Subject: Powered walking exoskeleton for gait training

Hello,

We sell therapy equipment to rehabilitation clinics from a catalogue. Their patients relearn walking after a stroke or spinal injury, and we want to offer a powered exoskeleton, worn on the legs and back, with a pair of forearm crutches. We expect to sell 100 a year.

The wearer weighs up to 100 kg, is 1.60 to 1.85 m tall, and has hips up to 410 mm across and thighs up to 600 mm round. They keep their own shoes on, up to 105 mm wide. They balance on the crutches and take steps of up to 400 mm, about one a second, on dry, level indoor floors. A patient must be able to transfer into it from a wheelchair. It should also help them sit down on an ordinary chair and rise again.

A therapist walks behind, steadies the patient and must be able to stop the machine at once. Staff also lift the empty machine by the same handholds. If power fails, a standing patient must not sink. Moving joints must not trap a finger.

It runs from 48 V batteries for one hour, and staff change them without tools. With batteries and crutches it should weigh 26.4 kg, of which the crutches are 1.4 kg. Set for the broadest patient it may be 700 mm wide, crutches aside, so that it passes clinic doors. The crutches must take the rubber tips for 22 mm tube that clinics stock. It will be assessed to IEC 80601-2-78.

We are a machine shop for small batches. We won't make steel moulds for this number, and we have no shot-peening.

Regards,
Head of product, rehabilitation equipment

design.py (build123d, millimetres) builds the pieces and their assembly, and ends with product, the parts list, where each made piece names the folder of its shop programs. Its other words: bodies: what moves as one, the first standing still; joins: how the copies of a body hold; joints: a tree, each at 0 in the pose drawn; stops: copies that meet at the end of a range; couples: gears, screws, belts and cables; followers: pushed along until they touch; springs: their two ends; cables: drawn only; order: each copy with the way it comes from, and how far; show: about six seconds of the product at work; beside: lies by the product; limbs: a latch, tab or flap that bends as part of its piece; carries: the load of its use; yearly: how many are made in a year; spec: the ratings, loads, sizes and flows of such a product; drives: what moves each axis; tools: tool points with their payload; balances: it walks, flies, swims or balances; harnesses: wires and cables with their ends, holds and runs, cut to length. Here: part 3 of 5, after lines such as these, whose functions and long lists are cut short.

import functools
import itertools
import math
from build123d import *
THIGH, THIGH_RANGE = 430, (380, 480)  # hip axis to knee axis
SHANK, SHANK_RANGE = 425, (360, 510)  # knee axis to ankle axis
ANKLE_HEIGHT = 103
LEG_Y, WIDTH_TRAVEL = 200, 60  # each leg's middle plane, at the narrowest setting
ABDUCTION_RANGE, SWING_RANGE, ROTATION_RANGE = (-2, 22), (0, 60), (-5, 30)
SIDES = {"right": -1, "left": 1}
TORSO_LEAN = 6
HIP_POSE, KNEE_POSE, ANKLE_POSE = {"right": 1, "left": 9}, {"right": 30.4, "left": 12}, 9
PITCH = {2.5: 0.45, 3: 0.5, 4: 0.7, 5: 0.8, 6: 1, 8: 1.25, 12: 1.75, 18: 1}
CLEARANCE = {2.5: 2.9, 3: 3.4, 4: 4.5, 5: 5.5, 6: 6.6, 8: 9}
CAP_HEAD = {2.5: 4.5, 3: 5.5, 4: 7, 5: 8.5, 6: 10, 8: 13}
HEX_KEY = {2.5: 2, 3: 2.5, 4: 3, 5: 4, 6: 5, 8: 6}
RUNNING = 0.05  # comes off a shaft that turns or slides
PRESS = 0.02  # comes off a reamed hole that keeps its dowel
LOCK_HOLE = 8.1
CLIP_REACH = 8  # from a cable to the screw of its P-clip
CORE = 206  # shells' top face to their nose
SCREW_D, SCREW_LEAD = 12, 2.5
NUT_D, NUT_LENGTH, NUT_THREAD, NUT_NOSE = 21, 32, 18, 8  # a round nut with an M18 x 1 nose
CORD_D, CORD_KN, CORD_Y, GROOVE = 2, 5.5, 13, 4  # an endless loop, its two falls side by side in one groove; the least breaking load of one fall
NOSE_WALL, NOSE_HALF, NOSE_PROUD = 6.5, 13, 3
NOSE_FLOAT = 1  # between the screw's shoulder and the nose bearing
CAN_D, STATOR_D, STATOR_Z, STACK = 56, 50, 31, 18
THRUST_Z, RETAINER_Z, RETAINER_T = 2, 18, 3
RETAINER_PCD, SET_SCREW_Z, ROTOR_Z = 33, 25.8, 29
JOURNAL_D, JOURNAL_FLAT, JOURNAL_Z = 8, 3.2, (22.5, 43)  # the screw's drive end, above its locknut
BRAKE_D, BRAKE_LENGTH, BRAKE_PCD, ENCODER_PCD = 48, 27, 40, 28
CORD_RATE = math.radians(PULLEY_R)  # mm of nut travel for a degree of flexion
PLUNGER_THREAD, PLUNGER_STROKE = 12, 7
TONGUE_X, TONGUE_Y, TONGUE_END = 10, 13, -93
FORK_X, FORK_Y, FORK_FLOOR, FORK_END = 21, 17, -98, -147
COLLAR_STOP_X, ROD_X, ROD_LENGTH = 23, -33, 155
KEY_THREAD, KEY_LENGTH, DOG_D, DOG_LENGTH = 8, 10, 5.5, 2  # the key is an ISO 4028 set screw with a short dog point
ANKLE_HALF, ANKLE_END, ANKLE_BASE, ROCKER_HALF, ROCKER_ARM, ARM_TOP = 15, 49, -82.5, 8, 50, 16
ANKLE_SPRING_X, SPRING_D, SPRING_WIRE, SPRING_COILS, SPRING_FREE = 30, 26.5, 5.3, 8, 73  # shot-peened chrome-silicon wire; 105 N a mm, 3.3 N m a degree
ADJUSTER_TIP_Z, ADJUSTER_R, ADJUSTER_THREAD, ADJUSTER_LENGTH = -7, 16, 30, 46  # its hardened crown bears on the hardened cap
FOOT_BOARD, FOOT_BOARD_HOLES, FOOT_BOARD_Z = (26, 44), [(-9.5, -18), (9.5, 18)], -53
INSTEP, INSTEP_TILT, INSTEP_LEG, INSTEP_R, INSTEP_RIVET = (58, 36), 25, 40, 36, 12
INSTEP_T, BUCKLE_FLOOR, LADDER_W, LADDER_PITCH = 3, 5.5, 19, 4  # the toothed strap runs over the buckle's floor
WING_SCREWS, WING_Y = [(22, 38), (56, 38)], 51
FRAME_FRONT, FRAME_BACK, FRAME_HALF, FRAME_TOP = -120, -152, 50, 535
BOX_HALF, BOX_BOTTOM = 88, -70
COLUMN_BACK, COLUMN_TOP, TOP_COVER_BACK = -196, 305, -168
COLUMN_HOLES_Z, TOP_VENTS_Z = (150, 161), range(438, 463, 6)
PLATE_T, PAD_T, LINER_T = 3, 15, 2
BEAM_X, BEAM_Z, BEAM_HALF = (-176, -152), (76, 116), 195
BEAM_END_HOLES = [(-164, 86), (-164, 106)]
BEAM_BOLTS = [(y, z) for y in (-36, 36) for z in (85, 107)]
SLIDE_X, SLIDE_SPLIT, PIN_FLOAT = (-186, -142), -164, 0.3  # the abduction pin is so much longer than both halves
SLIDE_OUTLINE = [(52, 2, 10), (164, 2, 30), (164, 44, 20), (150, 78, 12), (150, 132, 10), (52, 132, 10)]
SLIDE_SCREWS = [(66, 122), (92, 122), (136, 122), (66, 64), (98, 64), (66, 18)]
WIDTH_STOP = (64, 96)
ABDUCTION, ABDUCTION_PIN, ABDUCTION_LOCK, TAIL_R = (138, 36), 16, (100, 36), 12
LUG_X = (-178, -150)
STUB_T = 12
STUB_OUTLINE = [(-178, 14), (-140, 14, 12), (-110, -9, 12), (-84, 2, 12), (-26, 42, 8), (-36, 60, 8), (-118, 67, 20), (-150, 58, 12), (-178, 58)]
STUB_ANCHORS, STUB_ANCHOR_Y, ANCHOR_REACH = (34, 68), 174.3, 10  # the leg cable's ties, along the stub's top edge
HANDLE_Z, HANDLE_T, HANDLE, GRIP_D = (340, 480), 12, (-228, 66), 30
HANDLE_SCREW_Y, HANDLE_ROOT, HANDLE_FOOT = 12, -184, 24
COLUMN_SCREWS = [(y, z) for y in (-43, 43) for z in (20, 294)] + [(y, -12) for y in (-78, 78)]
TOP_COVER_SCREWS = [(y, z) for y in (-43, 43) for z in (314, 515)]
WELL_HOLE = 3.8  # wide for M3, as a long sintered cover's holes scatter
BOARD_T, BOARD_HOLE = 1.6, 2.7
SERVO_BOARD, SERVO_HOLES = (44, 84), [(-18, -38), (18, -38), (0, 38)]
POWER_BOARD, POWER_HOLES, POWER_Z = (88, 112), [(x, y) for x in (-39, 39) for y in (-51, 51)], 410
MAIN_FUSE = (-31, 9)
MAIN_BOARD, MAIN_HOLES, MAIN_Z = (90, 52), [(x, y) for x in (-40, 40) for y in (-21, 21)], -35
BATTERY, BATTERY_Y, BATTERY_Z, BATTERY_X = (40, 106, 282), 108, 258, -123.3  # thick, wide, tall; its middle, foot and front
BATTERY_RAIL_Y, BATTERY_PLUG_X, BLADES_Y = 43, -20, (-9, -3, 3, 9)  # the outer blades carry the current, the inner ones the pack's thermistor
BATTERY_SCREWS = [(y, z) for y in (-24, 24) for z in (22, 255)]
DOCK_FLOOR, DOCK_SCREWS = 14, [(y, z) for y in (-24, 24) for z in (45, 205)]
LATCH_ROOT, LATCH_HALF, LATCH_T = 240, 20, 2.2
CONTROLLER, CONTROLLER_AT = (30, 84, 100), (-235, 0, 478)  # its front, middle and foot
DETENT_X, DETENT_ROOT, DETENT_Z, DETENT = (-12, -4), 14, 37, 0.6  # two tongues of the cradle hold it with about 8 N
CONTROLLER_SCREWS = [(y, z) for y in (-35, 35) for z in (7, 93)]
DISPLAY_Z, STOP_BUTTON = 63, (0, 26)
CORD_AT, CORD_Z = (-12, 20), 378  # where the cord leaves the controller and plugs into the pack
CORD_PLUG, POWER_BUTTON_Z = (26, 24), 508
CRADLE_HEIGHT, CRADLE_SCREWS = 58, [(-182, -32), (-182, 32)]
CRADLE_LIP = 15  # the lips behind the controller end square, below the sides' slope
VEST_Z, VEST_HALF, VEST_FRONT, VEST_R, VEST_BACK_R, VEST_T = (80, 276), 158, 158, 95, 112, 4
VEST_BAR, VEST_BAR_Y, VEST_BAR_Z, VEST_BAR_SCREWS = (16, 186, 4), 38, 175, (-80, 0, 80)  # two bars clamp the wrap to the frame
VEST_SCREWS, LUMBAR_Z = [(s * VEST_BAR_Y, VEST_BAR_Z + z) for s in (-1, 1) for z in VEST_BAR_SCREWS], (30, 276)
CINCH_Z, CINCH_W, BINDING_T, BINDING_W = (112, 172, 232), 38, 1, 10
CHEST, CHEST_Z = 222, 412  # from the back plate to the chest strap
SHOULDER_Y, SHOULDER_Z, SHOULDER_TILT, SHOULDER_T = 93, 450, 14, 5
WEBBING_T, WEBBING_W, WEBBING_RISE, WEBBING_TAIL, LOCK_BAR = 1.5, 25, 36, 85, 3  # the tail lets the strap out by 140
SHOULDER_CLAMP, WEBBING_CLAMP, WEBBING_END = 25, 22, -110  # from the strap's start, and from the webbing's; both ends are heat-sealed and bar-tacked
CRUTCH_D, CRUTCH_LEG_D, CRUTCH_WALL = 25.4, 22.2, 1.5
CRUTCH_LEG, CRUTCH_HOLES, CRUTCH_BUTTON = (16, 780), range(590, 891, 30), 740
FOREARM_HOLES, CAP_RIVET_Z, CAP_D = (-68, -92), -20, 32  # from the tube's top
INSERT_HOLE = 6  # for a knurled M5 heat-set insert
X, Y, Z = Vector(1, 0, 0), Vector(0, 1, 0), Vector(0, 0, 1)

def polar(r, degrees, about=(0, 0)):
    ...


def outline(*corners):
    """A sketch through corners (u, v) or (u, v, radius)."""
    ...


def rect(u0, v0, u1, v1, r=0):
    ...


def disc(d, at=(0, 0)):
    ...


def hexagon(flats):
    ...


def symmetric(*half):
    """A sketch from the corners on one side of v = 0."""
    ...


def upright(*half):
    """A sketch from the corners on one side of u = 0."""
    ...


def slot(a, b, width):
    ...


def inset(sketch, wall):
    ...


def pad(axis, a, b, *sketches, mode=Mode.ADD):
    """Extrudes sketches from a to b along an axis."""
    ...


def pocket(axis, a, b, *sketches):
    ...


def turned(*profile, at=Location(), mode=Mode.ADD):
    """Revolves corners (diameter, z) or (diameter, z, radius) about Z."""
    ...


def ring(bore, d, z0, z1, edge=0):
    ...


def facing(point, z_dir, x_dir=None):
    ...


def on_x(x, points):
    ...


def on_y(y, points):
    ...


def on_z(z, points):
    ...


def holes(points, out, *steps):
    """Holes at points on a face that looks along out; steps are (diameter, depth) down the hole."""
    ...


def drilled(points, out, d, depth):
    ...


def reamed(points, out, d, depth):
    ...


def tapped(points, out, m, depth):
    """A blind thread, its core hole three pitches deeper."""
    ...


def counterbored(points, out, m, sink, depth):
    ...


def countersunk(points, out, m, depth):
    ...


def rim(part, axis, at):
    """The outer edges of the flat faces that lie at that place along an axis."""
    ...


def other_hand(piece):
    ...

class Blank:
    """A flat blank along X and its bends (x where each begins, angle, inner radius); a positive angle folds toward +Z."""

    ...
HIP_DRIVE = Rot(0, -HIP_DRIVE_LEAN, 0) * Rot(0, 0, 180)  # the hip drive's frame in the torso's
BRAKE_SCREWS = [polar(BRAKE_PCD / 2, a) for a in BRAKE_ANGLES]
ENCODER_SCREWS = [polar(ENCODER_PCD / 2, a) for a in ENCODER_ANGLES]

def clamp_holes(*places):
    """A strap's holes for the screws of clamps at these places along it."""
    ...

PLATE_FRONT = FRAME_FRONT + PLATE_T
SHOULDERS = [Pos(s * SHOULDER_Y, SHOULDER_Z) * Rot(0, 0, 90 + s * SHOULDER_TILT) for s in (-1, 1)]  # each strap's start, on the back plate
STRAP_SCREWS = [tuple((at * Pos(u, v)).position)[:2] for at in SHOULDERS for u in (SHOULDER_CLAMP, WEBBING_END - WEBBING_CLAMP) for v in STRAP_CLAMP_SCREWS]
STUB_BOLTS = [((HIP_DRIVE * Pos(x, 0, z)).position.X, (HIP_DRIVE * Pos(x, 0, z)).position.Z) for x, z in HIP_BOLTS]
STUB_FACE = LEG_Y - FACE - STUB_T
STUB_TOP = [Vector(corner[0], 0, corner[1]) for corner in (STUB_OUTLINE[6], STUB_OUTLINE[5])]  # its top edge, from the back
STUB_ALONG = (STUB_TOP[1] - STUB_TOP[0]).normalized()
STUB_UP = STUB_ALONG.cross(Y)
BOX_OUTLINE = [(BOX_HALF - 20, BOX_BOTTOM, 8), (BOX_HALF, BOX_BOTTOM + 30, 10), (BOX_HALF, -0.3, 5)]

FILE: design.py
def blank_back_pad(t=PAD_T):
    windows = [at * w for at in SHOULDERS for w in (rect(-1, -28.5, 90, 28.5, 3), rect(WEBBING_END - 52, -13.5, WEBBING_END + 1, 13.5, 1), Pos(WEBBING_END - WEBBING_CLAMP, 0) * rect(-11, -28.5, 11, 28.5, 3))]  # for the shoulder straps' ends
    return Blank(upright((164, VEST_Z[1] + 2, 15), (164, 512, 25)), t).pierced(*windows)


def make_back_pad():
    return blank_back_pad().formed()


def make_back_liner():
    return blank_back_pad(LINER_T).formed()


def screw_wells(points, back):
    """Posts in a cover, in which M3 screws reach down to the frame."""
    pad("x", FRAME_BACK, back, *[disc(11, p) for p in points])
    counterbored(on_x(COLUMN_BACK, points), -X, 3, FRAME_BACK - 4 - COLUMN_BACK, 50)
    drilled(on_x(COLUMN_BACK, points), -X, WELL_HOLE, 50)


def make_column_cover():
    profile = lambda w: outline((FRAME_BACK, BOX_BOTTOM + w), (-178 + w, BOX_BOTTOM + w, 5), (COLUMN_BACK + w, -22, 10), (COLUMN_BACK + w, 205, 10), (-184 + w, COLUMN_TOP - w, 5), (FRAME_BACK, COLUMN_TOP - w))
    with BuildPart() as part:
        pad("y", -FRAME_HALF, FRAME_HALF, profile(0))
        fillet([e for s in (-1, 1) for e in rim(part, Axis.Y, s * FRAME_HALF) if e.center().X < FRAME_BACK - 1], 4)
        pad("x", FRAME_BACK - 8, FRAME_BACK, upright(*BOX_OUTLINE))
        pocket("y", 2.5 - FRAME_HALF, FRAME_HALF - 2.5, profile(3))
        pocket("x", FRAME_BACK - 5.5, FRAME_BACK, inset(upright(*BOX_OUTLINE), 2.5))
        extrude(facing((-190, 0, 255), (-100, 0, 12), Y) * rect(-38, -42, 38, 40, 4), 1.4, both=True, mode=Mode.SUBTRACT)  # sunk panel
        pocket("y", -60, 60, rect(BEAM_X[0] - 0.4, BEAM_Z[0] - 0.4, FRAME_BACK, BEAM_Z[1] + 0.4))
        pocket("x", COLUMN_BACK, -170, *[slot((s * 14, z), (s * 38, z), 2) for s in (-1, 1) for z in range(-56, -30, 6)])  # for the beeper and the status lamp
        drilled([(COLUMN_BACK, 0, z) for z in COLUMN_HOLES_Z], -X, 6, 4)
        screw_wells([p for p in COLUMN_SCREWS if p[1] < 0], FRAME_BACK - 7)
        screw_wells([p for p in COLUMN_SCREWS if 0 < p[1] < 200], COLUMN_BACK + 2)
        screw_wells([p for p in COLUMN_SCREWS if p[1] > 200], -183.5)
    return part.part


def make_top_cover():
    shape = upright((FRAME_HALF, COLUMN_TOP + 0.3), (FRAME_HALF, FRAME_TOP, 10))
    with BuildPart() as part:
        pad("x", TOP_COVER_BACK, FRAME_BACK, shape)
        fillet([e for e in rim(part, Axis.X, TOP_COVER_BACK) if e.center().Z > COLUMN_TOP + 1], 5)
        pocket("x", TOP_COVER_BACK + 2.5, FRAME_BACK, inset(shape, 2.5))
        pocket("x", TOP_COVER_BACK, FRAME_BACK, *[rect(-HANDLE_FOOT - 0.4, z - HANDLE_T / 2 - 0.4, HANDLE_FOOT + 0.4, z + HANDLE_T / 2 + 0.4) for z in HANDLE_Z])
        screw_wells(TOP_COVER_SCREWS, TOP_COVER_BACK + 2)
        pocket("x", TOP_COVER_BACK, FRAME_BACK, *[slot((-24, z), (24, z), 2) for z in TOP_VENTS_Z])  # over the clamp's resistors
        drilled([(TOP_COVER_BACK, 0, CORD_Z)], -X, 8.1, 3)
        drilled([(TOP_COVER_BACK, 0, POWER_BUTTON_Z)], -X, 16.2, 3)
    return part.part

def make_handle_bracket():
    half = HANDLE_T / 2
    with BuildPart() as part:
        pad("z", -half, half, symmetric((FRAME_BACK, HANDLE_FOOT), (-173, HANDLE_FOOT, 4), (-173, 40, 6), (-223, 88, 15), (-253, 62, 15), (HANDLE_ROOT, 21, 6)))
        drilled([(HANDLE[0], s * HANDLE[1], half) for s in (-1, 1)], Z, CLEARANCE[6], HANDLE_T)
        drilled(on_z(half, CRADLE_SCREWS), Z, 4, HANDLE_T)
        pocket("z", -half, half, *[slot((-195, s * 43), (-212, s * 56), 15) for s in (-1, 1)])
        drilled([(HANDLE_ROOT, s * HANDLE_SCREW_Y, 0) for s in (-1, 1)], -X, CLEARANCE[5], FRAME_BACK - HANDLE_ROOT)
    return part.part


BAR_LENGTH = HANDLE_Z[1] - HANDLE_Z[0] - HANDLE_T


def make_handle_bar():
    with BuildPart() as part:
        ring(0, 22, 0, BAR_LENGTH, 0.5)
        tapped([(0, 0, 0)], -Z, 6, 16)
        tapped([(0, 0, BAR_LENGTH)], Z, 6, 16)
    return part.part


def make_pelvis_beam():
    with BuildPart() as part:
        pad("x", *BEAM_X, rect(-BEAM_HALF, BEAM_Z[0] + RUNNING, BEAM_HALF, BEAM_Z[1] - RUNNING, 3))
        pocket("x", BEAM_X[0], BEAM_X[0] + 9, *[slot((s * WIDTH_STOP[0], WIDTH_STOP[1]), (s * (WIDTH_STOP[0] + WIDTH_TRAVEL), WIDTH_STOP[1]), 6.2) for s in (-1, 1)])
        pocket("x", BEAM_X[1] - 12, BEAM_X[1], *[rect(s * 48, BEAM_Z[0] + 7, s * (BEAM_HALF - 12), BEAM_Z[1] - 7, 7) for s in (-1, 1)])
        for s in (-1, 1):
            holes(on_y(s * BEAM_HALF, BEAM_END_HOLES), Y * s, (12, 0), (11, 0.5), (11, 6))
        pocket("x", *BEAM_X, rect(-26, BEAM_Z[0] + 8, 26, BEAM_Z[1] - 8, 7))
        counterbored(on_x(BEAM_X[0], BEAM_BOLTS), -X, 6, 7, 30)
    return part.part


def slide_half(rear):
    """One of two halves that clamp on the pelvis beam and fork round the stub. The pocket's walls stop the stub's tail."""
    face, out = (SLIDE_X[0], -X) if rear else (SLIDE_X[1], X)
    beam, lug = (BEAM_X[0] - RUNNING, LUG_X[0] - 0.1) if rear else (BEAM_X[1] + RUNNING, LUG_X[1] + 0.1)
    high, low = (ABDUCTION[1] - polar(ABDUCTION[0] - ABDUCTION_LOCK[0], a)[1] + r for a, r in zip(ABDUCTION_RANGE, (TAIL_R, -TAIL_R)))
    with BuildPart() as part:
        pad("x", face, SLIDE_SPLIT, outline(*SLIDE_OUTLINE))
        fillet(rim(part, Axis.X, face), 5 if rear else 2)
        pocket("x", beam, SLIDE_SPLIT, rect(40, BEAM_Z[0], 170, BEAM_Z[1]))
        pocket("x", lug, SLIDE_SPLIT, outline((80, low, 8), (110, low, 2), (114, -5), (180, -5), (180, 72), (116, 72, 8), (110, high, 6), (80, high, 8)))
        pocket("x", face - 4 * out.X, SLIDE_SPLIT, rect(57, 26, 76, 56, 6))
        if rear:
            pocket("x", face + 3, beam, rect(74, BEAM_Z[0] + 5, 142, BEAM_Z[1] - 5, 8))
            counterbored(on_x(face, SLIDE_SCREWS), out, 5, 6, 30)
            reamed([(beam, *WIDTH_STOP)], X, 6 - PRESS, beam - face)
        else:
            pocket("x", SLIDE_SPLIT, SLIDE_SPLIT + 0.6, rect(40, BEAM_Z[1], 170, 140))  # the gap that the clamp closes
            pocket("x", face - 6, face, rect(60, 80, 142, 112, 8))
            tapped([(SLIDE_SPLIT, y, z) for y, z in SLIDE_SCREWS], -X, 5, 15.5)
        reamed([(lug, *ABDUCTION)], -out, ABDUCTION_PIN, 15)
        reamed([(lug, *ABDUCTION_LOCK)], -out, LOCK_HOLE, 15)
    return part.part


def make_rear_slide_left():
    return slide_half(True)


def make_rear_slide_right():
    return other_hand(slide_half(True))


def make_front_slide_left():
    return slide_half(False)


def make_front_slide_right():
    return other_hand(slide_half(False))


@functools.cache
def make_pelvis_stub_left():
    y, z = ABDUCTION
    tail = ABDUCTION_LOCK[0] - TAIL_R
    lug = Pos(0, z) * symmetric((tail, TAIL_R, TAIL_R - 0.01), (ABDUCTION_LOCK[0] + 3, TAIL_R, TAIL_R), (114, 7, 6), (122, 22, 18), (STUB_FACE, 22))
    with BuildPart() as part:
        pad("y", STUB_FACE, STUB_FACE + STUB_T, outline(*STUB_OUTLINE))
        pad("x", *LUG_X, lug)
        reamed([(LUG_X[0], y, z)], -X, ABDUCTION_PIN + 2, 28)
        reamed([(LUG_X[0], *ABDUCTION_LOCK)], -X, LOCK_HOLE, 28)
        drilled(on_y(STUB_FACE, STUB_BOLTS), -Y, 8, STUB_T)
        tapped([STUB_TOP[0] + Y * STUB_ANCHOR_Y + STUB_ALONG * (along - ANCHOR_REACH) for along in STUB_ANCHORS], STUB_UP, 4, 7.5)
    return part.part


def make_pelvis_stub_right():
    return other_hand(make_pelvis_stub_left())


def make_abduction_pin():
    length, d = SLIDE_X[1] - SLIDE_X[0] + PIN_FLOAT, ABDUCTION_PIN
    with BuildPart() as part:
        turned((0, -length), (d - 1.5, -length), (d - 0.04, 1 - length), (d - 0.04, 0), (36, 0), (36, 2), (32, 4), (0, 4))
        tapped([(0, 0, -length)], -Z, 6, 11)
    return part.part


def battery_outline(grow=0):
    shape = upright((30, 0, 6), (BATTERY[1] / 2, 26, 10), (BATTERY[1] / 2, BATTERY[2], 8))
    return inset(shape, -grow) if grow else shape


def battery_rails(play):
    return [Pos(0, s * BATTERY_RAIL_Y) * symmetric((0.3, 3 + play), (-3.5 - play, 5 + 1.5 * play)) for s in (-1, 1)]


def make_battery_case():
    thick, _, tall = BATTERY
    slope = lambda w: outline((-50, tall - 34 - 2 * w), (-20 + w, tall - w), (0, tall - w), (0, tall + 5), (-50, tall + 5))
    with BuildPart() as room:
        pad("x", 2 - thick, -6, battery_outline(-2))
        pocket("y", -60, 60, slope(2))
    with BuildPart() as part:
        pad("x", -thick, -6, battery_outline())
        fillet(rim(part, Axis.X, -thick), 3.5)
        pocket("y", -60, 60, slope(0))
        add(room.part, mode=Mode.SUBTRACT)
        pad("x", 1 - thick, -2, *[disc(8, p) for p in BATTERY_SCREWS])
        drilled(on_x(-2, BATTERY_SCREWS), X, 2.3, 13)
        pocket("z", 0, 3, Pos(BATTERY_PLUG_X, 0) * rect(-5.2, -14.2, 5.2, 14.2))
    return part.part


def make_battery_lid():
    with BuildPart() as part:
        pad("x", -6, 0, battery_outline())
        pocket("x", -6, -2, rect(-35, 14, 35, BATTERY[2] - 12, 5))
        pocket("z", 0, BATTERY[2] - 30, *battery_rails(0.3))
        countersunk(on_x(0, BATTERY_SCREWS), X, 2.5, 2)
        drilled(on_x(0, BATTERY_SCREWS), X, 3.2, 2)
    return part.part


def make_battery_dock():
    """The battery slides down two dovetails into the cup, and the latch tongue snaps over its top."""
    thick, wide, tall = BATTERY
    shape = upright((24, -DOCK_FLOOR, 6), (wide / 2 + 2.5, 21, 10), (wide / 2 + 2.5, tall, 8))
    front = FRAME_FRONT - BATTERY_X
    with BuildPart() as part:
        pad("x", -thick - 2.5, 0.3, *(shape & rect(-70, -20, 70, 34)).faces())
        pocket("x", -thick - 0.4, 0.3, Pos(0, 0.4) * battery_outline(0.4))
        pad("x", 0.3, front, shape)
        pad("z", 36, tall - 40, *battery_rails(0))
        pocket("x", 0, front, *[slot((s * (LATCH_HALF + 1), LATCH_ROOT), (s * (LATCH_HALF + 1), tall + 5), 2) for s in (-1, 1)])
        pad("y", -LATCH_HALF, LATCH_HALF, outline((front, tall), (front, tall + 12), (0.3, tall + 12), (0.3, tall + 8), (-2.5, tall + 2), (-2.5, tall + 0.3), (0.3, tall + 0.3), (0.3, tall)))
        pocket("x", 0.3 + LATCH_T, front, rect(-LATCH_HALF, LATCH_ROOT, LATCH_HALF, tall + 12))
        pocket("z", -12, 0, Pos(BATTERY_PLUG_X, 0) * rect(-5.15, -14.15, 5.15, 14.15))
        pocket("y", -50, 50, rect(BATTERY_PLUG_X - 4.5, -11, BATTERY_PLUG_X + 4.5, 4, 2))  # open to the cup, so that the connector drops in with its leads
        pocket("x", 0, front, rect(-30, 52, 30, 190, 10))
        drilled([(front, y - math.copysign(BATTERY_Y, y), z - BATTERY_Z) for y, z in STRAP_SCREWS], X, 5, 1.6)  # clears the strap screws' tips
        countersunk(on_x(0.3, DOCK_SCREWS), -X, 3, 3)
    return part.part


CONTROLLER_OUTLINE = (-CONTROLLER[1] / 2, 0, CONTROLLER[1] / 2, CONTROLLER[2], 8)


def detents():
    """The barbs on the cradle's tongues, and the notches for them in the controller's sides."""
    side = CONTROLLER[1] / 2
    return [Pos(0, DETENT_Z) * symmetric((s * (side + 0.4), 2.2), (s * (side - DETENT), 0.5)) for s in (-1, 1)]


def make_controller_case():
    deep = CONTROLLER[0]
    with BuildPart() as part:
        pad("x", -deep, -2, rect(*CONTROLLER_OUTLINE))
        fillet(rim(part, Axis.X, -deep), 3)
        pocket("x", 2 - deep, -2, inset(rect(*CONTROLLER_OUTLINE), 2))
        pad("x", 1 - deep, -2, *[rect(y - 5.5, z - 5.5, y + 5.5, z + 5.5, 5) for y, z in CONTROLLER_SCREWS])
        drilled(on_x(-2, CONTROLLER_SCREWS), X, 2.3, 13)
        pocket("x", -deep, 2 - deep, rect(-29, DISPLAY_Z - 20, 29, DISPLAY_Z + 20, 2), disc(16.2, STOP_BUTTON))
        drilled([(CORD_AT[0], CORD_AT[1], 0)], -Z, 8, 3)
        pocket("x", DETENT_X[0] - 1, DETENT_X[1] + 1, *detents())
    return part.part


def make_controller_lid():
    with BuildPart() as part:
        pad("x", -2, 0, rect(*CONTROLLER_OUTLINE))
        countersunk(on_x(0, CONTROLLER_SCREWS), X, 2.5, 2)
        drilled(on_x(0, CONTROLLER_SCREWS), X, 3.2, 2)
    return part.part


def make_controller_cradle():
    deep, wide, _ = CONTROLLER
    shelf = HANDLE_Z[1] + HANDLE_T / 2 - CONTROLLER_AT[2]
    screws = [(x - CONTROLLER_AT[0], y) for x, y in CRADLE_SCREWS]
    with BuildPart() as part:
        pad("y", -wide / 2 - 3, wide / 2 + 3, outline((3, -3), (3, CRADLE_HEIGHT), (-6, CRADLE_HEIGHT, 4), (-deep - 3, 14, 5), (-deep - 3, -3, 3)))
        pocket("z", 0, 80, rect(-deep - 0.4, -wide / 2 - 0.4, 0.3, wide / 2 + 0.4))
        pocket("z", CRADLE_LIP, 80, rect(-50, -wide / 2 - 0.4, 0, wide / 2 + 0.4))
        pocket("z", -3, 80, rect(-50, -30, -4, 30, 3))  # open for the cord and the stop button
        rear, front = DETENT_X
        pocket("y", -wide, wide, *(rect(rear - 1.2, DETENT_ROOT, front + 1.2, DETENT_Z + 4.2) - rect(rear, 0, front, DETENT_Z + 3)).faces())
        pad("x", rear, front, *detents())
        pad("z", shelf, shelf + 4, symmetric((2, 39), (screws[0][0] + 7, 39, 6)))
        drilled(on_z(shelf + 4, screws), Z, CLEARANCE[4], 4)
    return part.part


VEST_ACROSS, VEST_BACK, VEST_SIDE = 2 * (VEST_HALF - VEST_R), 2 * (VEST_HALF - VEST_BACK_R), VEST_FRONT - PLATE_FRONT - VEST_R - VEST_BACK_R


def blank_torso_wrap():
    """Clamped to the back plate; it opens at the front."""
    front, back, flap = (90, VEST_R - VEST_T), (90, VEST_BACK_R - VEST_T), VEST_ACROSS / 2 - 0.5
    blank = Blank.strip(VEST_T, VEST_Z[1] - VEST_Z[0], flap, front, VEST_SIDE, back, VEST_BACK, back, VEST_SIDE, front, flap)
    return blank.pierced(*[disc(CLEARANCE[4], (blank.length / 2 + y, z - sum(VEST_Z) / 2)) for y, z in VEST_SCREWS])


def make_torso_wrap():
    return blank_torso_wrap().formed()


def blank_wrap_binding():
    """Tape on the wrap's edge, from its opening round to the back."""
    return Blank.strip(BINDING_T, BINDING_W, VEST_ACROSS / 2 - 0.5, (90, VEST_R), VEST_SIDE, (70, VEST_BACK_R), 2)


def make_wrap_binding():
    return blank_wrap_binding().formed()


def blank_wrap_clamp():
    wide, tall, t = VEST_BAR
    return Blank(rect(-wide / 2, -tall / 2, wide / 2, tall / 2, 6), t)


def make_wrap_clamp():
    with BuildPart() as part:
        add(blank_wrap_clamp().formed())
        countersunk([(0, z, VEST_BAR[2]) for z in VEST_BAR_SCREWS], Z, 4, VEST_BAR[2])
    return part.part


def blank_lumbar_pad():
    curve = (30, VEST_BACK_R - VEST_T - PAD_T)
    return Blank.strip(PAD_T, LUMBAR_Z[1] - LUMBAR_Z[0], 8, curve, VEST_BACK, curve, 8, corner=7)


def make_lumbar_pad():
    return blank_lumbar_pad().formed()


def blank_cinch_strap():
    return Blank.strip(2, CINCH_W, VEST_SIDE - 6, (90, VEST_R), VEST_ACROSS, (90, VEST_R), VEST_SIDE - 6, corner=4)


def make_cinch_strap():
    return blank_cinch_strap().formed()


def blank_ring_tab():
    return Blank.strip(1, 30, 10, (90, 1), 1, (-180, 1.5), 1, (90, 1), 10)


def make_ring_tab():
    return blank_ring_tab().formed()


def blank_shoulder_strap():
    """Up from the back, over the shoulder and down the chest to its ladder lock."""
    t = SHOULDER_T
    blank = Blank.strip(t, 55, 50, (90, 30 - t), CHEST - 130, (90, 100 - t), 40, (45, 50 - t), 20)
    blank.sketch = symmetric((0, 27.5, 5), (blank.length - 16, 27.5, 8), (blank.length, 14, 5))
    return blank.pierced(*clamp_holes(SHOULDER_CLAMP))


def make_shoulder_strap():
    return blank_shoulder_strap().formed()


def blank_shoulder_webbing():
    """From the back plate under the arm, round the ladder lock's bar, and back along itself as the tail that is pulled."""
    t = WEBBING_T
    blank = Blank.strip(t, WEBBING_W, 35, (90, 15 - t), CHEST - 115, (45, 50 - t), WEBBING_RISE, (-180, LOCK_BAR / 2), WEBBING_RISE, (-45, 50 + LOCK_BAR), WEBBING_TAIL, corner=3)
    return blank.pierced(disc(CLEARANCE[4], (WEBBING_CLAMP, 0)))


def make_shoulder_webbing():
    return blank_shoulder_webbing().formed()


def blank_chest_strap():
    return Blank.strip(1.5, 20, 104, corner=2)


def make_chest_strap():
    return blank_chest_strap().formed()


# ---- Bought parts
def hex_socket(size, top, depth):
    pocket("z", top - depth, top, hexagon(size))


def shank(m, length):
    return [(0, -length), (0.76 * m, -length), (m, 0.12 * m - length)]


def cap_screw(m, length):
    with BuildPart() as part:
        turned(*shank(m, length), (m, 0), (CAP_HEAD[m], 0), (CAP_HEAD[m], 0.9 * m), (0.9 * CAP_HEAD[m], m), (0, m))
        hex_socket(HEX_KEY[m], m, 0.55 * m)
    return part.part


def button_screw(m, length):
    head = min(1.9 * m, 10.5)
    with BuildPart() as part:
        turned(*shank(m, length), (m, 0), (head, 0), (head, 0.08 * m), (0.91 * head, 0.22 * m), (0.45 * head, 0.55 * m), (0, 0.55 * m))
        hex_socket(0.62 * m, 0.55 * m, 0.35 * m)
    return part.part


def countersunk_screw(m, length):
    with BuildPart() as part:
        turned(*shank(m, length), (m, -0.62 * m), (2.24 * m, 0), (0, 0))
        hex_socket(0.62 * m, 0, 0.44 * m)
    return part.part


def set_screw(m, length):
    with BuildPart() as part:
        turned(*shank(m, length), (m, 0), (0, 0))
        hex_socket(m / 2, 0, 0.4 * length)
    return part.part


def dowel(d, length):
    return sleeve(0, d, length, 0.1 * d)


def sleeve(bore, d, length, edge=0):
    with BuildPart() as part:
        ring(bore, d, 0, length, edge)
    return part.part


def inner_ring(kind):
    _, bore, track, _, width, _ = BEARINGS[kind]
    return sleeve(bore, track, width)


def outer_ring(kind):
    _, _, track, d, width, _ = BEARINGS[kind]
    return sleeve(track + 0.1, d, width, 0.3)


def make_case_screw():
    with BuildPart() as part:
        turned((0, -13), (0.6, -13), (2.9, -10.7), (2.9, -1.35), (5.6, 0), (0, 0))
        hex_socket(2, 0, 1.2)
    return part.part


def make_shoulder_screw():
    with BuildPart() as part:
        turned(*shank(5, 9.5), (5, -2.4), (3.86, -2.4), (3.86, 0), (5.64, 0), (6, 0.18), (6, 10), (5.64, 10), (5.64, 12), (10, 12), (10, 16.1), (9.2, 16.5), (0, 16.5))
        hex_socket(3, 16.5, 2.4)
    return part.part


def make_key_screw():
    """Origin: its tip."""
    with BuildPart() as part:
        turned((0, 0), (DOG_D, 0), (DOG_D, DOG_LENGTH), (KEY_THREAD - PITCH[KEY_THREAD], DOG_LENGTH), (KEY_THREAD, DOG_LENGTH + PITCH[KEY_THREAD] / 2), (KEY_THREAD, KEY_LENGTH), (0, KEY_LENGTH))
        hex_socket(KEY_THREAD / 2, KEY_LENGTH, 0.4 * KEY_LENGTH)
    return part.part


def rivet(grip):
    with BuildPart() as part:
        turned((0, 2.4), (5, 2.4, 3), (7, 0), (4, 0), (4, -grip), (7, -grip), (5, -grip - 2.4, 3), (0, -grip - 2.4))
    return part.part


def make_length_rod():
    with BuildPart() as part:
        turned(*shank(8, ROD_LENGTH), (8, 0), (0, 0))
    return part.part


def make_ball_screw():
    foot, (shoulder, tip), journal = NOSE_WALL - CORE, JOURNAL_Z, JOURNAL_D - PRESS
    neck = foot + NOSE_FLOAT
    with BuildPart() as part:
        turned((0, foot - 5.5), (5.2, foot - 5.5), (6, foot - 5), (6, neck), (8, neck), (8, neck + 1), (SCREW_D, neck + 2), (SCREW_D, THRUST_Z), (10, THRUST_Z), (10, shoulder),
               (journal, shoulder), (journal, tip - 0.5), (journal - 1, tip), (0, tip))
        for axis in "xy":
            pocket(axis, JOURNAL_FLAT, 6, rect(-5, SET_SCREW_Z - 2.5, 5, SET_SCREW_Z + 2.5))
    return part.part


def make_bearing_locknut():
    with BuildPart() as part:
        turned((10, 0), (13.5, 0), (18, 1.3), (18, 4), (10, 4))
        with PolarLocations(9, 4):
            Box(4, 3, 8, mode=Mode.SUBTRACT)
    return part.part


def make_ball_nut():
    bore, shoulder = SCREW_D + 0.1, NUT_NOSE - NUT_LENGTH
    with BuildPart() as part:
        ring(bore, NUT_D - 0.02, shoulder, 0, 0.3)
        ring(bore, NUT_THREAD, -NUT_LENGTH, shoulder + 1, 0.5)
        drilled([(NUT_D / 2, 0, -3)], X, 2.5, 2)  # for a hook spanner
    return part.part


def make_motor_stator():
    with BuildPart() as part:
        ring(35, STATOR_D - 0.04, 0, STACK)
        with Locations((0, 0, STACK / 2)), PolarLocations(17.5, 18):
            Box(2.4, 1.2, STACK, mode=Mode.SUBTRACT)
    return part.part


def make_motor_windings():
    with BuildPart() as part:
        ring(37.6, 46.8, -4, 0, 1)
        ring(37.6, 46.8, STACK, STACK + 4, 1)
    return part.part


def make_motor_rotor():
    with BuildPart() as part:
        ring(26, 33.8, -2, STACK + 2)
        with Locations((0, 0, STACK / 2)), PolarLocations(16.9, 20):
            Box(4.29, 0.5, STACK + 4, mode=Mode.SUBTRACT)
    return part.part


def make_brake_body():
    with BuildPart() as part:
        turned((15, 0), (BRAKE_D, 0), (BRAKE_D, -BRAKE_LENGTH), (15, -BRAKE_LENGTH), (15, 3 - BRAKE_LENGTH), (37, 3 - BRAKE_LENGTH), (37, 6.2 - BRAKE_LENGTH), (15, 6.2 - BRAKE_LENGTH))
        drilled(on_z(0, BRAKE_SCREWS), Z, 3, 8)
    return part.part


def make_brake_disc():
    with BuildPart() as part:
        ring(0, 14, 1 - BRAKE_LENGTH, 12 - BRAKE_LENGTH)
        ring(0, 36, 3.1 - BRAKE_LENGTH, 6.1 - BRAKE_LENGTH)
        pocket("z", -BRAKE_LENGTH, 0, *(disc(10.04) & rect(-6, -6, 6, 4.02)).faces())
    return part.part


def make_motor_encoder():
    with BuildPart() as part:
        pad("z", 0, 2, slot(*ENCODER_SCREWS, 8))
        ring(0, 21, 0, 6, 0.5)
        drilled(on_z(2, ENCODER_SCREWS), Z, CLEARANCE[2.5], 2)
    return part.part


def make_pivot_plug():
    with BuildPart() as part:
        turned((0, -0.2), (7.9, -0.2), (7.9, -9), (9.4, -9), (10.8, -2), (10.8, -1.5), (10, -1.5), (10, 0), (13, 0), (12.4, 1.5), (0, 1.5))
    return part.part


def make_lock_pin():
    """Its ring hangs toward -X."""
    grip = 45
    with BuildPart() as part:
        turned((0, -grip - 8.5), (6, -grip - 8.5), (7.98, -grip - 6.5), (7.98, 0), (12, 0), (12, 2.5), (8, 2.5), (8, 11.5, 2), (0, 11.5))
        with Locations((-11.6, 0, 8)):
            Torus(11.6, 0.9, rotation=(0, 0, 180))
    return part.part


def make_plunger_body():
    with BuildPart() as part:
        turned((8.05, -10), (PLUNGER_THREAD - 1.5, -10), (PLUNGER_THREAD, -9.2), (PLUNGER_THREAD, 11), (5.05, 11), (5.05, 2), (8.05, 2))
        pad("z", 0, 4, *(hexagon(14) - disc(10)).faces())
    return part.part


def make_plunger_pin():
    """With its knob; a spring in the body pushes it home."""
    tip, heel = TONGUE_X + 0.3 - FORK_X - PLUNGER_STROKE, 2 - PLUNGER_STROKE
    with BuildPart() as part:
        turned((0, tip), (7, tip), (7.98, tip + 0.5), (7.98, heel), (5, heel), (5, 11), (12.4, 11), (12.4, 4.5), (15, 4.5), (15, 10, 2), (21, 12, 1), (21, 17, 3), (0, 17))
    return part.part


def make_rotation_lock():
    with BuildPart() as part:
        turned((0, -43), (6, -43), (7.98, -41), (7.98, 0), (14, 0), (14, 4), (0, 4))
        pad("z", 3, 9, symmetric((-9, 10, 8), (26, 3, 2.9)))
    return part.part


def make_length_counter():
    with BuildPart() as part:
        pad("y", -11, 11, outline((11.5, 0), (11.5, 20.5), (-14, 20.5, 2), (-22, 12, 2), (-22, 0, 2)))
        pad("z", -4, 0, rect(0, 9, 8, 11), rect(0, -11, 8, -9))  # torque support
        drilled([(0, 0, 21)], Z, 14.1, 21)
        pocket("x", -22, -21.3, rect(-8, 3, 8, 10))
    return part.part


def p_clip(d):
    """The cable runs along Y above the origin; the screw is toward +X."""
    r, reach = d / 2 + 1.2, d / 2 + CLIP_REACH
    with BuildPart() as part:
        pad("y", -5, 5, disc(2 * r, (0, r)), rect(0.5, 0, reach + 5, 2.4))
        pocket("y", -5, 5, disc(d, (0, r)))
        drilled([(reach, 0, 2.4)], Z, 4.4, 3)
    return part.part


def make_tie_mount():
    with BuildPart() as part:
        pad("z", 0, 1.2, rect(-6.25, -6.25, 6.25, 6.25, 1))
        pad("z", 0, 3.5, rect(-2, -3.5, 2, 3.5))
        pocket("x", -3, 3, rect(-1.6, 1.2, 1.6, 2.6))
    return part.part


def make_tie_anchor():
    """The cable runs along Y over its bridge; the screw is toward -Y."""
    with BuildPart() as part:
        pad("z", 0, 1.6, rect(-4.75, -ANCHOR_REACH - 5, 4.75, 4, 2))
        pad("z", 0, 4.3, rect(-3, -4, 3, 4))
        pocket("x", -3, 3, rect(-2.5, 1.6, 2.5, 3.1))
        drilled([(0, -ANCHOR_REACH, 1.6)], Z, 4.4, 2)
    return part.part


def make_grommet():
    with BuildPart() as part:
        turned((4.4, -3.5), (9, -3.5), (9, -2), (8, -2), (8, 0), (11, 0), (10, 3), (4.4, 3))
    return part.part


def make_cord_socket():
    with BuildPart() as part:
        ring(0, 8, -8, 9, 0.4)
        pad("z", 0, 2, hexagon(11))
    return part.part


def make_cord_plug():
    with BuildPart() as part:
        turned((8, 4), (10.5, 4), (10.5, 13), (10, 13), (10, CORD_PLUG[0] + 6, 2), (0, CORD_PLUG[0] + 6), (0, 9), (8, 9))
        turned((0, 0), (9, 0), (9, 14), (6.5, CORD_PLUG[1]), (0, CORD_PLUG[1]), at=facing((0, 0, CORD_PLUG[0]), Y))
    return part.part


def make_cell_pack():
    with BuildPart() as part:
        pad("y", -32.5, 32.5, *[disc(18.2, (-12.2 - 15.6 * (k % 2), 41 + 9.75 * k)) for k in range(21)])
        for s in (-1, 1):
            pad("y", s * 26, s * 30, rect(2 - BATTERY[0], 30, -2, 247, 3))  # cell holders
        pad("z", 28.4, 31, rect(-34, -30, -6, 30))  # protection board
        pad("z", 0, 28.4, Pos(BATTERY_PLUG_X, 0) * rect(-5, -14, 5, 14))
        pocket("z", 0, 9, *[Pos(BATTERY_PLUG_X, y) * rect(-3.1, -0.5, 3.1, 0.5) for y in BLADES_Y])
    return part.part


def make_dock_connector():
    with BuildPart() as part:
        pad("z", -12, 0, rect(-5, -14, 5, 14))
        pad("z", 0, 8, *[Pos(0, y) * rect(-3, -0.5, 3, 0.5) for y in BLADES_Y])
    return part.part


def make_display():
    with BuildPart() as part:
        pad("z", -8, 0, rect(-34, -22.5, 34, 22.5, 1))
        pad("z", 0, 1.5, rect(-28.6, -19.6, 28.6, 19.6, 2))
    return part.part


def panel_button(panel):
    with BuildPart() as part:
        turned((0, -16), (15.6, -16), (15.6, -panel - 4), (16.9, -panel - 0.3), (16.9, -panel), (16, -panel), (16, 0), (19, 0), (18, 2), (13, 2), (13, 4, 1), (0, 4))
    return part.part


def make_d_ring():
    shape = symmetric((0, 22, 5), (30, 22, 21))
    with BuildPart() as part:
        pad("z", 0, 3, shape)
        pocket("z", 0, 3, inset(shape, 3))
        fillet(part.edges().filter_by(Axis.Z, reverse=True), 1.2)
    return part.part


def make_chest_buckle():
    with BuildPart() as part:
        pad("z", 0, 8, symmetric((-28, 13, 3), (-8, 14, 3), (0, 10, 5), (8, 14, 3), (28, 13, 3)))
        pocket("z", 0, 8, *[rect(s * 20, -10.5, s * 23, 10.5) for s in (-1, 1)])
    return part.part


def make_ratchet_buckle():
    with BuildPart() as part:
        pad("y", -14, 14, outline((-14, 0), (14, 0), (26, 11, 1), (24, 15, 1), (-2, 18, 12), (-14, 13, 4)))
        pocket("z", BUCKLE_FLOOR, 20, rect(-6, -8, 12, 8, 3))
        pocket("x", -14, 30, rect(-LADDER_W / 2 - 0.3, BUCKLE_FLOOR, LADDER_W / 2 + 0.3, BUCKLE_FLOOR + INSTEP_T))
        drilled([(0, 0, BUCKLE_FLOOR)], Z, 4, BUCKLE_FLOOR)
    return part.part


def make_toothed_strap():
    """From the outer wing through the buckle, whose pawl holds it. Origin: on the buckle's floor."""
    reach = 35
    blank = Blank.strip(INSTEP_T, LADDER_W, INSTEP_LEG + INSTEP_T + BUCKLE_FLOOR, (-90, INSTEP_R), WING_Y - INSTEP_R + reach, corner=6).pierced(disc(4.2, (INSTEP_RIVET, 0)))
    tooth = outline((0, INSTEP_T + 0.2), (0, INSTEP_T - 1), (-LADDER_PITCH + 0.6, INSTEP_T + 0.2))
    on_bend = [Pos(INSTEP_R - WING_Y, -INSTEP_R) * Rot(0, 0, a) * Pos(0, INSTEP_R) for a in range(1, 85, 6)]
    with BuildPart() as part:
        add(blank.by(blank.length - reach) * blank.formed())
        pocket("y", -LADDER_W, LADDER_W, *[at * tooth for at in on_bend + [Pos(x, 0) for x in range(-12, reach - 6, LADDER_PITCH)]])
    return part.part


def make_ladder_lock():
    """Origin: where the webbing turns round its middle bar. The strap is sewn to the bar toward +X; the lip toward -X pinches the tail."""
    under = -LOCK_BAR - WEBBING_T
    with BuildPart() as part:
        for s in (-1, 1):
            pad("y", s * (WEBBING_W / 2 + 0.3), s * 16, outline((-14, under - 2.5, 1), (-4, under - 2.5, 3), (24, -3, 1), (24, 0, 1), (-14, 0, 2)))
        pad("y", -15, 15, disc(LOCK_BAR - 0.04, (0, -LOCK_BAR / 2)), rect(14, -3, 23, 0), rect(-13, under - 2.4, -7, under, 1))
    return part.part


def make_crutch_tip():
    with BuildPart() as part:
        turned((0, 0), (44, 0, 8), (44, 14, 2), (36, 18), (42, 22, 2), (34, 28), (38, 32, 2), (32, 72, 2), (CRUTCH_LEG_D - 0.6, 72), (CRUTCH_LEG_D - 0.6, CRUTCH_LEG[0]), (0, CRUTCH_LEG[0]))
    return part.part


def nut(m, flats, height):
    with BuildPart() as part:
        pad("z", 0, height, hexagon(flats))
        drilled([(0, 0, height)], Z, m, height)
    return part.part


def make_thread_insert():
    with BuildPart() as part:
        ring(5, INSERT_HOLE, -6, 0)
    return part.part


def board(size, mounting):
    with BuildPart() as part:
        pad("z", 0, BOARD_T, rect(-size[0] / 2, -size[1] / 2, size[0] / 2, size[1] / 2))
        drilled(on_z(BOARD_T, mounting), Z, BOARD_HOLE, BOARD_T)
    return part.part


def make_servo_board():
    return board(SERVO_BOARD, SERVO_HOLES)


def make_power_board():
    with BuildPart() as part:
        add(board(POWER_BOARD, POWER_HOLES))
        drilled(on_z(BOARD_T, [MAIN_FUSE]), Z, 2.4, BOARD_T)  # for the fuse holder's peg
    return part.part


def make_processor_board():
    return board(MAIN_BOARD, MAIN_HOLES)


def make_foot_board():
    return board(FOOT_BOARD, FOOT_BOARD_HOLES)


# ---- The list of pieces
def thread(male, d, pitch, start, end):
    return {"male": male, "d": d, "pitch": pitch, "from": list(start), "to": list(end)}


MADE = {
    ("aluminium 7075-T6", "#26272a anodised"): [
        "Hip shell left", "Hip shell right", "Outer knee shell left", "Outer knee shell right", "Inner knee shell left", "Inner knee shell right", "Hip motor can", "Knee motor can",
        "Hip rotor shaft", "Knee rotor shaft", "Back frame", "Back plate", "Thigh band", "Bearing retainer", "End bell", "Nut yoke", "Nose block", "Cord roller", "Hip pulley",
        "Knee pulley", "Thigh fork right", "Thigh fork left", "Thigh collar right", "Thigh collar left", "Thigh socket right", "Thigh socket left", "Shank tube", "Shank clamp", "Shin arm", "Ankle rocker", "Ankle body", "Pelvis beam",
        "Pelvis stub left", "Pelvis stub right", "Foot bracket right", "Foot bracket left", "Sole plate", "Shin spine", "Strap clamp", "Wrap clamp"],
    ("aluminium 6061-T6", "#26272a anodised"): [
        "Processor box", "Heel stop", "Handle bracket", "Handle bar", "Rear slide left", "Rear slide right", "Front slide left", "Front slide right", "Crutch tube", "Crutch leg"],
    ("alloy steel 42CrMo4", "blackened steel"): ["Thigh tube", "Shank slider", "Nose barrel", "Return barrel", "Abduction pin", "Hinge pin", "Spring cap"],
    ("stainless steel 303", "stainless steel"): ["Thumb nut", "Pivot shaft"],
    ("stainless steel 420", "stainless steel"): ["Ankle adjuster"],
    ("bearing steel 100Cr6", "ground steel"): ["Roller axle"],
    ("spring steel", "blackened steel"): ["Toe spring", "Heel spring"],
    ("PA12", "#2c2d30 plastic"): [
        "Hip motor cover left", "Hip motor cover right", "Knee motor cover left", "Knee motor cover right", "Sensor cap", "Cable sleeve right", "Cable sleeve left", "Cable saddle", "Rod guard", "Knee guard",
        "Ankle cover left", "Ankle cover right", "Binding wing left", "Binding wing right", "Lead guard left", "Lead guard right", "Column cover", "Top cover", "Battery case", "Battery lid", "Battery dock",
        "Controller case", "Controller lid", "Controller cradle", "Crutch handle", "Crutch collar", "Crutch cap", "Crutch cuff"],
    ("ABS", "black plastic"): ["Shin shell"],
    ("rubber", "black rubber"): ["Stop pad", "Ankle rubber", "Ankle buffer", "Heel puck", "Toe puck", "Tread"],
    ("foam", "#7a1c1c foam"): ["Midsole"],
    ("foam", "black foam"): ["Back pad", "Lumbar pad", "Thigh liner", "Shin pad", "Toe pad"],
    ("fabric", "black fabric"): ["Back liner", "Torso wrap", "Wrap binding", "Cinch strap", "Ring tab", "Shoulder strap", "Shoulder webbing", "Chest strap", "Thigh strap", "Thigh pad", "Shin strap", "Instep strap", "Cuff strap"],
    ("FR4", "green"): ["Servo board", "Power board", "Processor board", "Foot board"],
}
MOTOR = "frameless torque motor 50 x 18, bore 26, 0.54 N m, 1.55 N m peak, 48 V 5 A"
BALL_SCREW = "ball screw 12 x 2.5, thread 195 long, 4.3 kN, and round nut with M18 x 1 nose"
BRAKE = "spring-applied servo brake 1.5 N m, 48 V 7 W, 48 x 27"
PLUNGER = "indexing plunger M12, pin 8, stroke 7, spring return, with knob"

CORD = f"endless wound loop of heat-set HMPE (SK99) cord {CORD_D} mm, breaking load {CORD_KN} kN a fall, proof-loaded"
RATCHET = "ratchet buckle with toothed strap 19 x 160"
BEARINGS = {  # name as sold, bore, inner ring's outside, outside, width, grams
    "Thrust bearing": ("angular contact ball bearing pair 7000 DB, 10 x 26 x 16", 10, 15, 26, 16, 40),
    "Pivot bearing": ("sealed full-complement ball bearing 6905-2RS, 25 x 42 x 9, 7 kN static", 25, 30.5, 42, 9, 45),
    "Nose bearing": ("BEARING 686", 6, 8.2, 13, 5, 3),
    "Tail bearing": ("BEARING 688", 8, 10.6, 16, 5, 4)}
BOUGHT = {  # name as sold, material, finish, grams
    "Motor stator": (MOTOR, "laminated silicon steel", "steel", 89),
    "Motor windings": (MOTOR, "copper, potted", "copper", 51),
    "Motor rotor": (MOTOR, "steel ring with neodymium magnets", "nickel", 60),
    "Ball screw": (BALL_SCREW, "bearing steel", "bright steel", 180),
    "Ball nut": (BALL_SCREW, "bearing steel", "grey steel", 52),
    "Brake body": (BRAKE, "steel", "zinc steel", 250),
    "Brake disc": (BRAKE, "steel", "grey steel", 18),
    "Motor encoder": ("on-axis magnetic encoder 12 bit, SPI, 5 V", "PBT", "black plastic", 6),
    "Angle sensor": ("on-axis magnetic angle sensor 14 bit, PWM, 5 V", "PBT", "black plastic", 4),
    "Load sensor": ("film force sensor 50 x 56 x 0.5, 1.5 kN, resistive, with leads", "PET", "grey plastic", 2),
    "Toe load sensor": ("film force sensor 122 x 60 x 0.5, 1.5 kN, resistive, with leads", "PET", "grey plastic", 5),
    "Swing bush": ("wrapped composite bush 10 x 12 x 20", "steel with bronze and PTFE lining", "tin-plated steel", 5.2),
    "Ankle bush": ("wrapped composite bush 10 x 12 x 15", "steel with bronze and PTFE lining", "tin-plated steel", 3.9),
    "Thigh bush": ("wrapped composite bush 25 x 28 x 15", "steel with bronze and PTFE lining", "tin-plated steel", 14),
    "Abduction bush": ("wrapped composite bush 16 x 18 x 25", "steel with bronze and PTFE lining", "tin-plated steel", 10),
    "Lock pin": ("quick-release lock pin 8 x 45 with pull ring, stainless", "stainless steel 304", "stainless steel", 26),
    "Plunger body": (PLUNGER, "steel", "blackened steel", 13),
    "Plunger pin": (PLUNGER, "hardened steel, with a PA6 knob", "black plastic", 10),
    "Pivot plug": ("hole plug 10 mm, flat head 13, panel 0.8 to 3.2", "PA6", "black plastic", 0.5),
    "Needle bearing": ("full complement drawn cup needle roller bearing HN1210, 12 x 16 x 10, greased", "bearing steel", "bright steel", 5.3),
    "Bearing locknut": ("bearing locknut KM0, M10 x 0.75, 18 x 4", "steel", "bright steel", 4),
    "Magnet": ("neodymium magnet 6 x 3, magnetised across its diameter", "neodymium", "nickel", 0.64),
    "Bolt sleeve": ("steel spacer sleeve 6.4 x 8 x 10.5", "steel", "zinc steel", 1.5),
    "Pin washer": ("large or penny washer M6, 20 x 1.5, zinc steel", "mild steel", "zinc steel", 3.3),
    "Shin washer": ("large or penny washer ISO7093 M4, 12 x 1, zinc steel", "mild steel", "zinc steel", 0.8),
    "Rotation lock": ("ball lock pin 8 x 35, L handle, stainless", "stainless steel 304", "stainless steel", 34),
    "Shoulder screw": ("shoulder screw 6 x 12, M5, ISO 7379, 12.9", "alloy steel 12.9", "blackened steel", 6.4),
    "Key screw": ("dog-point set screw M8 x 10, ISO 4028, 45H, with a nylon thread lock patch", "alloy steel 45H", "blackened steel", 2.7),
    "Length counter": ("mechanical position counter, hollow shaft 14", "PA6", "black plastic", 20),
    "Board spacer": ("nylon spacer sleeve 2.7 x 5 x 3", "PA6", "white plastic", 0.1),
    "Leg cable clip": ("nylon P-clip 10 mm, 10 wide, M4, black", "PA6", "black plastic", 0.9),
    "Thigh cable clip": ("nylon P-clip 8 mm, 10 wide, M4, black", "PA6", "black plastic", 0.7),
    "Hip cable clip": ("nylon P-clip 4 mm, 10 wide, M4, black", "PA6", "black plastic", 0.5),
    "Foot cable clip": ("nylon P-clip 2.4 mm, 10 wide, M4, black", "PA6", "black plastic", 0.4),
    "Lead bush": ("nylon lead-through bush 6.6 x 8 x 3", "PA6", "black plastic", 0.1),
    "Sole lead bush": ("nylon lead-through bush 6.6 x 8 x 5", "PA6", "black plastic", 0.1),
    "Tie mount": ("self-adhesive cable tie mount 12.5 x 12.5", "PA6", "black plastic", 0.3),
    "Tie anchor": ("screw-on cable tie mount 19 x 9.5, M4", "PA6", "black plastic", 0.4),
    "Cord socket": ("M8 panel connector, 6 pins, with leads", "brass", "nickel", 6),
    "Socket nut": ("panel nut M8 x 1, 2 high", "brass", "nickel", 0.8),
    "Cord plug": ("M8 cable connector, 6 pins, angled, metal shell", "brass", "nickel", 14),
    "Power button": ("panel push switch 16 mm, latching, 1 NO, 3 A, snap-in", "stainless steel 304", "stainless steel", 12),
    "Grommet": ("rubber strain-relief grommet, bore 4.4, hole 8, panel 2", "rubber", "black rubber", 0.5),
    "Cell pack": ("lithium-ion battery pack 7S3P 18650, 25.2 V 7.5 Ah 30 A, with protection rated for two in series, thermistor and blade socket", "steel", "blue plastic", 1020),
    "Dock connector": ("blade battery connector, 4 poles, 30 A, with leads", "PBT", "black plastic", 9),
    "Display": ("touch display module 2.8 inch, CAN, 5 V 0.6 W", "glass", "#1b2a3a glass", 38),
    "Stop button": ("panel stop button 16 mm, latching, 1 NC, 3 A, snap-in", "stainless steel 304", "#b02020 plastic", 12),
    "Handle grip": ("rubber grip 22 x 30 x 124", "rubber", "black rubber", 45),
    "D-ring": ("moulded D-ring for 38 mm webbing", "acetal (POM)", "black plastic", 2),
    "Chest buckle": ("sternum strap buckle for 20 mm webbing", "acetal (POM)", "black plastic", 7),
    "Ladder lock": ("ladder lock buckle for 25 mm webbing", "acetal (POM)", "black plastic", 4),
    "Ratchet buckle": (RATCHET, "aluminium", "aluminium", 22),
    "Toothed strap": (RATCHET, "TPU", "black plastic", 9),
    "Crutch tip": ("rubber crutch tip for 22 mm tube", "rubber", "black rubber", 70),
    "Crutch button": ("double spring button 6 mm for 22 mm tube", "stainless steel 304", "stainless steel", 6),
}
STANDARD = {"Length rod": f"ROD M8x{ROD_LENGTH}", "Adjuster nut": "ISO4035 M8", "Thread insert": "INSERT M5x6", "Strap rivet": "RIVET 4x6", "Cap rivet": f"RIVET 4x{CAP_D}"}
FASTENERS = {"Cap screw": "ISO4762 M", "Button screw": "ISO7380 M", "Countersunk screw": "ISO10642 M", "Set screw": "ISO4026 M", "Dowel": "ISO2338 "}
THREAD_LOCK = " with a nylon thread lock patch"  # keeps a tensioner set while its cords are slack

PIECES = {name: {"folder": name.lower().replace(" ", "_"), "material": material, "finish": finish} for (material, finish), names in MADE.items() for name in names}
PIECES |= {name: dict(zip(("bought", "material", "finish", "grams"), data)) for name, data in BOUGHT.items()}
PIECES |= {name: {"bought": standard} for name, standard in STANDARD.items()}
PIECES |= {f"{name} {which} ring": {"bought": b[0], "material": "bearing steel", "finish": "bright steel", "grams": b[5] * share}
           for name, b in BEARINGS.items() for which, share in (("inner", 0.3), ("outer", 0.7))}
PIECES["Case screw"] = {"bought": "countersunk thread-forming screw for plastics 2.9 x 13", "material": "steel", "finish": "blackened steel", "grams": 0.6,
                        "threads": [thread(True, 2.9, -1.3, (0, 0, -1.35), (0, 0, -13))]}
PIECES["Shoulder screw"]["threads"] = [thread(True, 5, 0.8, (0, 0, -2.4), (0, 0, -9.5))]
PIECES["Key screw"]["threads"] = [thread(True, KEY_THREAD, PITCH[KEY_THREAD], (0, 0, DOG_LENGTH), (0, 0, KEY_LENGTH))]
PIECES["Ball screw"]["threads"] = [thread(True, 10, 0.75, (0, 0, RETAINER_Z - 1), (0, 0, JOURNAL_Z[0])), thread(True, SCREW_D, SCREW_LEAD, (0, 0, NOSE_WALL + NOSE_FLOAT + 2 - CORE), (0, 0, THRUST_Z))]
PIECES["Bearing locknut"]["threads"] = [thread(False, 10, 0.75, (0, 0, 0), (0, 0, 4))]
PIECES["Ball nut"]["threads"] = [thread(False, SCREW_D, SCREW_LEAD, (0, 0, -NUT_LENGTH), (0, 0, 0)), thread(True, NUT_THREAD, PITCH[NUT_THREAD], (0, 0, NUT_NOSE - NUT_LENGTH), (0, 0, -NUT_LENGTH))]
PIECES["Brake body"]["threads"] = [thread(False, 3, 0.5, (x, y, 0), (x, y, -8)) for x, y in BRAKE_SCREWS]
PIECES["Cord socket"]["threads"] = [thread(True, 8, 1, (0, 0, a), (0, 0, b)) for a, b in ((0, -8), (2, 9))]
PIECES["Socket nut"]["threads"] = [thread(False, 8, 1, (0, 0, 0), (0, 0, 2))]
PIECES["Cord plug"]["threads"] = [thread(False, 8, 1, (0, 0, 4), (0, 0, 9))]
PIECES["Ratchet buckle"]["threads"] = [thread(False, 4, 0.7, (0, 0, 0), (0, 0, BUCKLE_FLOOR))]
PIECES["Plunger body"]["threads"] = [thread(True, PLUNGER_THREAD, PITCH[PLUNGER_THREAD], (0, 0, 0), (0, 0, -10))]
PIECES["Ankle adjuster"]["threads"] = [thread(True, 8, 1.25, (0, 0, 1), (0, 0, ADJUSTER_THREAD))]
PIECES["Ankle rocker"]["threads"] = [thread(False, 8, 1.25, (s * ANKLE_SPRING_X, 0, ARM_TOP), (s * ANKLE_SPRING_X, 0, -3)) for s in (-1, 1)]
for where in ("Leg", "Thigh", "Hip", "Foot"):
    PIECES[where + " cable clip"]["flexible"] = True


# ---- Where each copy lies, what it moves with, and the order in which it goes in
PLACES, BODIES, JOINS = {}, {"torso": []}, []
JOINTS, STOPS, COUPLES, DRIVES, CORDS, FOLLOWERS, SPRINGS, LIMBS, BESIDE = [], [], [], [], [], [], [], [], []
FITTED = {}  # copies that the wiring refers to, each with its place

HIP_HEIGHT = ANKLE_HEIGHT + polar(THIGH, HIP_POSE["left"] - TORSO_LEAN)[0] + polar(SHANK, ANKLE_POSE)[0]
TORSO = Pos(0, 0, HIP_HEIGHT) * Rot(0, TORSO_LEAN, 0)


def leg_frames(side):
    hip = TORSO * Pos(0, SIDES[side] * LEG_Y, 0)
    thigh = hip * Rot(0, -HIP_POSE[side], 0)
    knee = thigh * Pos(0, 0, -THIGH)
    lower = knee * Rot(0, KNEE_POSE[side], 0)
    ankle = lower * Pos(0, 0, -SHANK)
    return {"Hip": hip * HIP_DRIVE, "thigh": thigh, "Knee": knee, "shank": lower, "ankle": ankle, "foot": ankle * Rot(0, -ANKLE_POSE, 0)}


FRAMES = {side: leg_frames(side) for side in SIDES}


def point(frame, *xyz):
    return [round(v, 4) for v in (frame * Pos(*(xyz or (0, 0, 0)))).position]


def way(frame, direction):
    return [round(v, 7) for v in ((frame * Pos(Vector(direction))).position - frame.position).normalized()]


def copies(name, piece):
    return [place * piece for place in PLACES[name]]


class Bench:
    """Steps of assembly. Places and ways are given in the current frame; copies go to the current body."""

    def __init__(self, name, frame, body):
        self.name, self.frame, self.body, self.steps = name, frame, body, []

    def on(self, frame, body=None):
        self.frame, self.body = frame, body or self.body
        return self

    def copy(self, piece, place=Location(), body=None):
        PLACES.setdefault(piece, []).append(self.frame * place)
        name = f"{piece}-{len(PLACES[piece])}"
        BODIES.setdefault(body or self.body, []).append(name)
        return name

    def step(self, names, side=None, travel=60):
        self.steps.append({"put": names, **({"from": way(self.frame, side), "travel": travel} if side else {})})

    def put(self, piece, place=Location(), side=None, travel=60, body=None, tag=None, **joined):
        name = self.copy(piece, place, body)
        self.step([name], side, travel)
        JOINS.extend([name, other, how] for how, others in joined.items() for other in ([others] if isinstance(others, str) else others))
        FITTED[tag] = name, self.frame * place
        return name

    def screws(self, kind, m, length, points, out, lock=""):
        piece = f"{kind} {FASTENERS[kind].split(' ')[1]}{m}x{length}"
        PIECES[piece] = {"bought": f"{FASTENERS[kind]}{m}x{length}{lock}", "finish": "blackened steel"}
        names = [self.copy(piece, facing(p, out)) for p in points]
        self.step(names, out, length + 12)
        return names

    def dowels(self, d, length, middles, out, *pressed_into):
        names = self.screws("Dowel", d, length, [Vector(p) - out * length / 2 for p in middles], out)
        self.steps[-1]["travel"] = length + 4
        JOINS.extend([name, other, "press"] for name in names for other in pressed_into)
        return names

    def bearing(self, kind, place, side, outer_body, inner_body, travel=100):
        rings = [self.copy(f"{kind} outer ring", place, outer_body), self.copy(f"{kind} inner ring", place, inner_body)]
        self.step(rings, side, travel)
        return rings

    def by_way_of(self, *moves):
        """The last step takes these moves, from its place outward."""
        self.steps[-1] = {"put": self.steps[-1]["put"], "path": [[move.length * v for v in way(self.frame, move)] for move in moves]}

    def fit(self, group, side, travel, *along_with):
        self.steps.extend({"group": g.name, "steps": g.steps} for g in (group, *along_with))
        self.step(["@" + g.name for g in (group, *along_with)], side, travel)


def joint(name, kind, on, moves, frame, at, axis, span=None, pose=0, stop=None, **more):
    JOINTS.append({"name": name, "type": kind, "on": on, "moves": moves, "at": point(frame, *at), "axis": way(frame, axis), **more})
    if span:
        JOINTS[-1]["range"] = [end - pose for end in span]
    if stop:
        STOPS.extend({"joint": name, "at": end, "between": stop} for end in JOINTS[-1]["range"])


def lock(bench, piece, name, at, out, hangs, travel):
    """A lock pin, which is pulled before its joint moves."""
    pin = bench.put(piece, facing(at, out, hangs), out, travel, body=name + " pin")
    joint(name + " lock", "slide", bench.body, name + " pin", bench.frame, at, out, (0, travel), comes_out=True)
    return pin, {name + " lock": travel}


def foot_up(side):
    """A leg's settings are made with its foot off the floor."""
    return {side + " knee": 90 - KNEE_POSE[side]}


RATIO = CORD_RATE * 360 / SCREW_LEAD
